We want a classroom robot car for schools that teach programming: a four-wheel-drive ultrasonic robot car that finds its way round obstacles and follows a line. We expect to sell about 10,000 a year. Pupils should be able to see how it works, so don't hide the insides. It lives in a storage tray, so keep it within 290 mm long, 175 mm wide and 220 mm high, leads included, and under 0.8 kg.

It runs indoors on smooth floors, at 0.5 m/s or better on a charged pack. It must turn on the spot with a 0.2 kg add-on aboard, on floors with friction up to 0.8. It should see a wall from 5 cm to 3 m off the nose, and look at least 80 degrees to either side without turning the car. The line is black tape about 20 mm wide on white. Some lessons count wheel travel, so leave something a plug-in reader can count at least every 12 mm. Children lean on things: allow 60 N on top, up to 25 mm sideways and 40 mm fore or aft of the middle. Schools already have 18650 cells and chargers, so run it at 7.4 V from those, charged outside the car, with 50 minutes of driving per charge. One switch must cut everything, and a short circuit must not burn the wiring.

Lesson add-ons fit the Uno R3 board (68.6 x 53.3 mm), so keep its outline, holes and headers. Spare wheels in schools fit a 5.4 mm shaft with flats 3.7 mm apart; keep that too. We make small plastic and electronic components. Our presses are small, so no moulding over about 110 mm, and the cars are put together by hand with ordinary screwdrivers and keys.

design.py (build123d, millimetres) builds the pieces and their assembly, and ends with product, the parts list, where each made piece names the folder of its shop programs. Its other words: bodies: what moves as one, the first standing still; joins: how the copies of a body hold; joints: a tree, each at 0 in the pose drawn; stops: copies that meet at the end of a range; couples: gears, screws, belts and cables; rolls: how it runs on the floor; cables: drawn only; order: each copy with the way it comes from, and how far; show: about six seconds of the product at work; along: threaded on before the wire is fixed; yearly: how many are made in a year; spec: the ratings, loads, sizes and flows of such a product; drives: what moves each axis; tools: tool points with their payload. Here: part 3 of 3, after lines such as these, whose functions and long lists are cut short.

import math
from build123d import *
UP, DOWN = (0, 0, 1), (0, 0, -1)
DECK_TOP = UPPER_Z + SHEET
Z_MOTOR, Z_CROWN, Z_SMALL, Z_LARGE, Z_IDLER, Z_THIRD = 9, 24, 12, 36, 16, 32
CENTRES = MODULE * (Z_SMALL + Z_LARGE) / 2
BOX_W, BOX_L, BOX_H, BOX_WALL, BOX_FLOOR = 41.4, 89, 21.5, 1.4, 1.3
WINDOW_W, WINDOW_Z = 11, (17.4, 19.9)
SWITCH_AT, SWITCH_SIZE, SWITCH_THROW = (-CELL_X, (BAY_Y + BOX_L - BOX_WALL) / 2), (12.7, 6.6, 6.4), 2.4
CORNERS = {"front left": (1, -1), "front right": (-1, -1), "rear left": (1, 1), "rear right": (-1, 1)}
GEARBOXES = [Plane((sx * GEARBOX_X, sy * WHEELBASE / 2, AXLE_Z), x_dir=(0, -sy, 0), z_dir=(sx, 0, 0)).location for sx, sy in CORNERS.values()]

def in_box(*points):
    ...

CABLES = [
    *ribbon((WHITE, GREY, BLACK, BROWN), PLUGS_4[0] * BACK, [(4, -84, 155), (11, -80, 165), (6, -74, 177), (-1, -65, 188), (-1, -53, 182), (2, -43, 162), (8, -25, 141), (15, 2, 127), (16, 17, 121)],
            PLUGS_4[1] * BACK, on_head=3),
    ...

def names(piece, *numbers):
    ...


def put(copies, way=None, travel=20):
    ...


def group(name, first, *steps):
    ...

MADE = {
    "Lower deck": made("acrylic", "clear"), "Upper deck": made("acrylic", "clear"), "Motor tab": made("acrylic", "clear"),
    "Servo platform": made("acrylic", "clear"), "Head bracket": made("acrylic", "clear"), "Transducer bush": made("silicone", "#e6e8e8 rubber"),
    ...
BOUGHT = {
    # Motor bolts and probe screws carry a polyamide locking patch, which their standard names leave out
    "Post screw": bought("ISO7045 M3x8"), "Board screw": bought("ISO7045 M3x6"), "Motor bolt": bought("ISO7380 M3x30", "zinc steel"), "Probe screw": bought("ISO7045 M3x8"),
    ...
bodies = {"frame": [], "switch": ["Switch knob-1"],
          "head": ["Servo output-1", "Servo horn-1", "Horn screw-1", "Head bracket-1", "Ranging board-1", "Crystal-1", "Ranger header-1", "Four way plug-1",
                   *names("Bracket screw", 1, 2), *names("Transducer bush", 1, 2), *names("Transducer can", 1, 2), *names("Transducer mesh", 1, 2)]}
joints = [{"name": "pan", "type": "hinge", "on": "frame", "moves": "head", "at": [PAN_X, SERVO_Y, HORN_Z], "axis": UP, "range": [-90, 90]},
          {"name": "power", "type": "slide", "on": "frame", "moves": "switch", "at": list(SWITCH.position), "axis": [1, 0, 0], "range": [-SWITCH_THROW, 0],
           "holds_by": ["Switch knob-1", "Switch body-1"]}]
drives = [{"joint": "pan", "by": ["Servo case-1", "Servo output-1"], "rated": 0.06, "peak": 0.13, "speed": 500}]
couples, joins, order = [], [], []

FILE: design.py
for n, ((corner, (sx, sy)), gearbox) in enumerate(zip(CORNERS.items(), GEARBOXES), 1):
    out, inward, pair = (sx, 0, 0), (-sx, 0, 0), (2 * n - 1, 2 * n)
    on_axle, on_pin = list(gearbox.position), list((gearbox * Pos(CENTRES, 0)).position)
    train = [("wheel", ("Output gear", "Axle", "Inner stub", "Slotted disc", "Rim", "Tyre"), on_axle, [1, 0, 0]), ("third gear", ("Third gear",), on_pin, [1, 0, 0]),
             ("idler", ("Idler gear",), on_axle, [1, 0, 0]), ("crown", ("Crown gear",), on_pin, [1, 0, 0]), ("rotor", ("Motor pinion", "Motor rotor"), on_pin, [0, -sx * sy, 0])]
    for stage, pieces, at, axis in train:
        bodies[f"{corner} {stage}"] = [f"{piece}-{n}" for piece in pieces]
        joints.append({"name": f"{corner} {stage}", "type": "hinge", "on": "frame", "moves": f"{corner} {stage}", "at": at, "axis": axis})
    for slow, fast, ratio in zip(train, train[1:], (-Z_LARGE / Z_SMALL, -Z_THIRD / Z_IDLER, -Z_LARGE / Z_SMALL, Z_CROWN / Z_MOTOR)):
        couples.append({"follows": f"{corner} {fast[0]}", "drive": f"{corner} {slow[0]}", "ratio": ratio, "between": [f"{fast[1][0]}-{n}", f"{slow[1][0]}-{n}"]})
    # The gearmotor stalls at 0.078 N m on 6 V. The bridge leaves a stalled pair 4.3 to 5 V, which sets the peak; rated is at 0.5 A a motor, which the heat sink bears.
    drives.append({"joint": f"{corner} wheel", "by": [f"Motor can-{n}", f"Motor rotor-{n}"], "rated": 0.03, "peak": 0.055, "speed": 1140})
    joins += [[f"{a}-{n}", f"{b}-{n}", how] for a, b, how in (
        ("Motor pinion", "Motor rotor", "press"), ("Axle", "Inner stub", "press"), ("Output gear", "Axle", "press"), ("Slotted disc", "Inner stub", "press"),
        ("Rim", "Output gear", "press"), ("Tyre", "Rim", "snap"), ("Motor strap", "Outer half", "snap"), ("Motor strap", "Inner half", "snap"))]
    order += [
        group(f"motor {n}", [f"Motor can-{n}", f"Motor cap-{n}", f"Motor rotor-{n}"], put(f"Motor pinion-{n}", (0, sy, 0), 8)),
        # Teeth, pin, axle and both journals take silicone grease before the case is shut; the stubs' flats stay dry
        group(f"gearmotor {n}", f"Inner half-{n}", *[put(f"{piece}-{n}", out, 35) for piece in ("Inner stub", "Axle", "Gear pin", "Crown gear", "Idler gear")],
              put(f"@motor {n}", out, 30), *[put(f"{piece}-{n}", out, 25) for piece in ("Third gear", "Output gear", "Outer half")],
              put(names("Case screw", *pair), inward), put(f"Motor strap-{n}", (0, -sy, 0), 28)),
        group(f"drive {n}", f"Motor tab-{2 * n}", put(names("Motor bolt", *pair), out, 35), put(f"@gearmotor {n}", inward, 35), put(f"Motor tab-{2 * n - 1}", inward, 12),
              put(names("Motor nut", *pair), inward, 8), put(f"Slotted disc-{n}", inward, 8)),
        group(f"wheel {n}", f"Rim-{n}", put(f"Tyre-{n}", out, 30)),
        group(f"probe {n}", f"Probe board-{n}", put([f"Emitter-{n}", f"Probe header-{n}"], DOWN, 8), put(f"Receiver-{n}", DOWN, 15),
              put(f"Three way plug-{n}", (0, 1, 0), 10))]
    joins += [[f"{piece}-{n}", f"Probe board-{n}", "solder"] for piece in ("Emitter", "Receiver", "Probe header")]

SOLDERED = {
    "Comparator board-1": [*names("Probe header", 5, 6, 7, 8), "Six pin header-1"],
    "Driver board-1": ["Bridge chip-1", "Six pin header-3", *names("Terminal clamp", *range(3, 9))],
    "Controller board-1": ["Ten way socket-1", *names("Long socket", 1, 2), "Short socket-1", "ICSP header-1", "Power jack-1"],
    "Shield board-1": ["Digital header-1", "Analogue header-1", "Four pin header-1", "Jumper header-1", *names("Six pin header", 2, 4), *names("Eight pin header", 1, 2), "Ten pin header-1", *names("Terminal clamp", 1, 2)],
    "Ranging board-1": [*names("Transducer can", 1, 2), "Crystal-1", "Ranger header-1"],
    "Link contact-1": ["Cell spring-1"], "End contact-1": ["Fuse-1"], "End contact-2": ["Cell spring-2"]}
# Plugs, the jumper and the shield are held by sprung contacts and pull off by hand
PUSHED_ON = [*zip(names("Three way plug", *range(1, 10)), [*names("Probe header", *range(1, 9)), "Digital header-1"]),
             *zip(names("Six way plug", 1, 2, 3, 4), [*names("Six pin header", 1, 2, 3), "Digital header-1"]),
             ("Four way plug-1", "Ranger header-1"), ("Four way plug-2", "Four pin header-1"), ("Jumper-1", "Jumper header-1"), ("Power plug-1", "Power jack-1"),
             *zip([*names("Eight pin header", 1, 2), "Six pin header-4", "Ten pin header-1"], [*names("Long socket", 1, 2), "Short socket-1", "Ten way socket-1"]),
             ("Servo horn-1", "Servo output-1"), *[(f"Transducer bush-{n}", other) for n in (1, 2) for other in (f"Transducer can-{n}", "Head bracket-1")]]
joins += [[part, board, "solder"] for board, parts in SOLDERED.items() for part in parts] + [[a, b, "press"] for a, b in PUSHED_ON]
joins += [[piece, "Battery box-1", how] for piece, how in (("Link contact-1", "press"), ("End contact-1", "press"), ("End contact-2", "press"), ("Switch body-1", "snap"), ("Battery lid-1", "snap"))]

FORWARD, REARWARD = (0, -1, 0), (0, 1, 0)
order += [
    *[group(f"terminal {n}", [f"Terminal-{n}", *names("Terminal clamp", 2 * n - 1, 2 * n)]) for n in (1, 2, 3, 4)],
    *[group(f"transducer {n}", [f"Transducer can-{n}", f"Transducer mesh-{n}"]) for n in (1, 2)],
    group("switch", ["Switch body-1", "Switch knob-1"]),
    group("servo", ["Servo case-1", "Servo output-1"]),
    group("link contact", "Link contact-1", put("Cell spring-1", REARWARD, 5)),
    group("plus contact", "End contact-1", put("Fuse-1", REARWARD, 5)),
    group("minus contact", "End contact-2", put("Cell spring-2", FORWARD, 5)),
    group("comparator", "Comparator board-1", put(SOLDERED["Comparator board-1"], UP, 8)),
    group("bridge", "Heat sink-1", put("Bridge chip-1", REARWARD, 10), put("Sink screw-1", REARWARD, 10)),
    group("driver", "Driver board-1", *[put(part, UP, 8) for part in ("@bridge", "Six pin header-3", "@terminal 2", "@terminal 3", "@terminal 4")]),
    group("controller", "Controller board-1", put(SOLDERED["Controller board-1"], UP, 8)),
    group("shield", "Shield board-1", put(["Digital header-1", "Analogue header-1", "Four pin header-1", "Jumper header-1", "Six pin header-2"], UP, 8), put("@terminal 1", UP, 8),
          put([*names("Eight pin header", 1, 2), "Six pin header-4", "Ten pin header-1"], DOWN, 8), put("Jumper-1", UP, 10)),
    group("rangefinder", "Ranging board-1", *[put(part, FORWARD, 8) for part in ("@transducer 1", "@transducer 2", "Crystal-1")], put("Ranger header-1", REARWARD, 8)),
    group("bracket", "Servo horn-1", put("Head bracket-1", UP, 10), put(names("Bracket screw", 1, 2), UP, 12), put(names("Transducer bush", 1, 2), REARWARD, 6)),
    group("platform", "Servo platform-1", put("@servo", REARWARD, 20), put(names("Servo screw", 1, 2), UP, 12), put(names("Servo nut", 1, 2), DOWN, 20)),
    group("upper deck", "Upper deck-1", put("Battery box-1", UP), put(names("Box screw", 1, 2), UP, 30), put(names("Box nut", 1, 2), DOWN, 8),
          *[put(part, UP, 25) for part in ("@link contact", "@minus contact", "@plus contact", "@switch")],
          put(names("Comparator spacer", 1, 2), UP), put("@comparator", UP), put(names("Comparator screw", 1, 2), UP), put(names("Comparator nut", 1, 2), DOWN, 8),
          put(names("Washer", 1, 2), UP), put(names("Post", *range(7, 16)), UP), put(names("Post screw", *range(7, 16)), DOWN, 12)),
    put("Lower deck-1"), *[put(f"@drive {n}", UP, 35) for n in (1, 2, 3, 4)],
    put(names("Probe screw", 1, 2, 3, 4), UP, 12), put(names("Probe spacer", 1, 2, 3, 4), DOWN, 8), *[put(f"@probe {n}", DOWN, 8) for n in (1, 2, 3, 4)],
    put(names("Probe nut", 1, 2, 3, 4), DOWN, 15), put(names("Post", *range(1, 7)), UP), put(names("Post screw", *range(1, 7)), DOWN, 12),
    # The probes' leads are laid along the open lower deck. Their free plugs rise through the upper deck's slots as it comes down, and are pushed on afterwards.
    put("@upper deck", UP), put(names("Post screw", *range(16, 22)), UP, 12), put(names("Three way plug", 5, 6, 7, 8), REARWARD, 10),
    put("@driver", UP), put(names("Board screw", 4, 5, 6, 7), UP, 30), put("@controller", UP), put(names("Board screw", 1, 2, 3), UP, 15), put("@shield", UP, 12),
    put("@platform", UP, 25), put(names("Washer", 3, 4), UP, 8), put(names("Platform screw", 1, 2), UP, 12),
    put("@bracket", UP, 10), put("Horn screw-1", UP, 12), put("@rangefinder", REARWARD, 12),
    put([*names("Four way plug", 1, 2), *names("Six way plug", 1, 2, 3, 4)], UP, 10), put("Three way plug-9", UP, 15), put("Power plug-1", FORWARD, 12),
    *[put(f"@wheel {n}", (sx, 0, 0), 35) for n, (sx, sy) in enumerate(CORNERS.values(), 1)],
    put(names("Cell", 1, 2), UP, 20),
    {"put": ["Battery lid-1"], "turn": {"at": list(*in_box((0, BOX_WALL, WINDOW_Z[1]))), "axis": [1, 0, 0], "angle": 2.2}, "path": [[0, 1.4, 0], [0, 0, 2.5], [-50, 0, 0]]}]

product = {
    "name": "Four-wheel-drive ultrasonic robot car",
    "yearly": 10000,
    "pieces": {**{name: {"folder": name.lower().replace(" ", "_"), **piece} for name, piece in MADE.items()}, **BOUGHT},
    "bodies": bodies, "joints": joints, "couples": couples, "drives": drives, "joins": joins, "cables": CABLES, "order": order,
    "stops": [{"joint": "power", "at": at, "between": ["Switch knob-1", "Switch body-1"]} for at in (-SWITCH_THROW, 0)],
    "rolls": {"along": list(FORWARD), "wheels": [[f"{corner} wheel", f"Tyre-{n}"] for n, corner in enumerate(CORNERS, 1)]},
    "tools": [{"on": "Upper deck-1", "at": [25, -40, DECK_TOP], "payload_kg": 0.2}],
    "show": [{"move": {"roll": 180}, "seconds": 1.5}, {"move": {"pan": 80}, "seconds": 0.7}, {"move": {"pan": -80}, "seconds": 1.2}, {"move": {"pan": 0}, "seconds": 0.6},
             {"move": {"roll": 60}, "seconds": 1}, {"move": {"roll": 260, "pan": 25}, "seconds": 1.5}],
    "spec": {"grams": 710, "size": [156, 255, None], "volts": 7.4,
             "loads": [{"on": "Upper deck-1", "newtons": 60, "way": list(DOWN), "at": [25, -40, DECK_TOP]}]},  # a hand leaning on the car
}
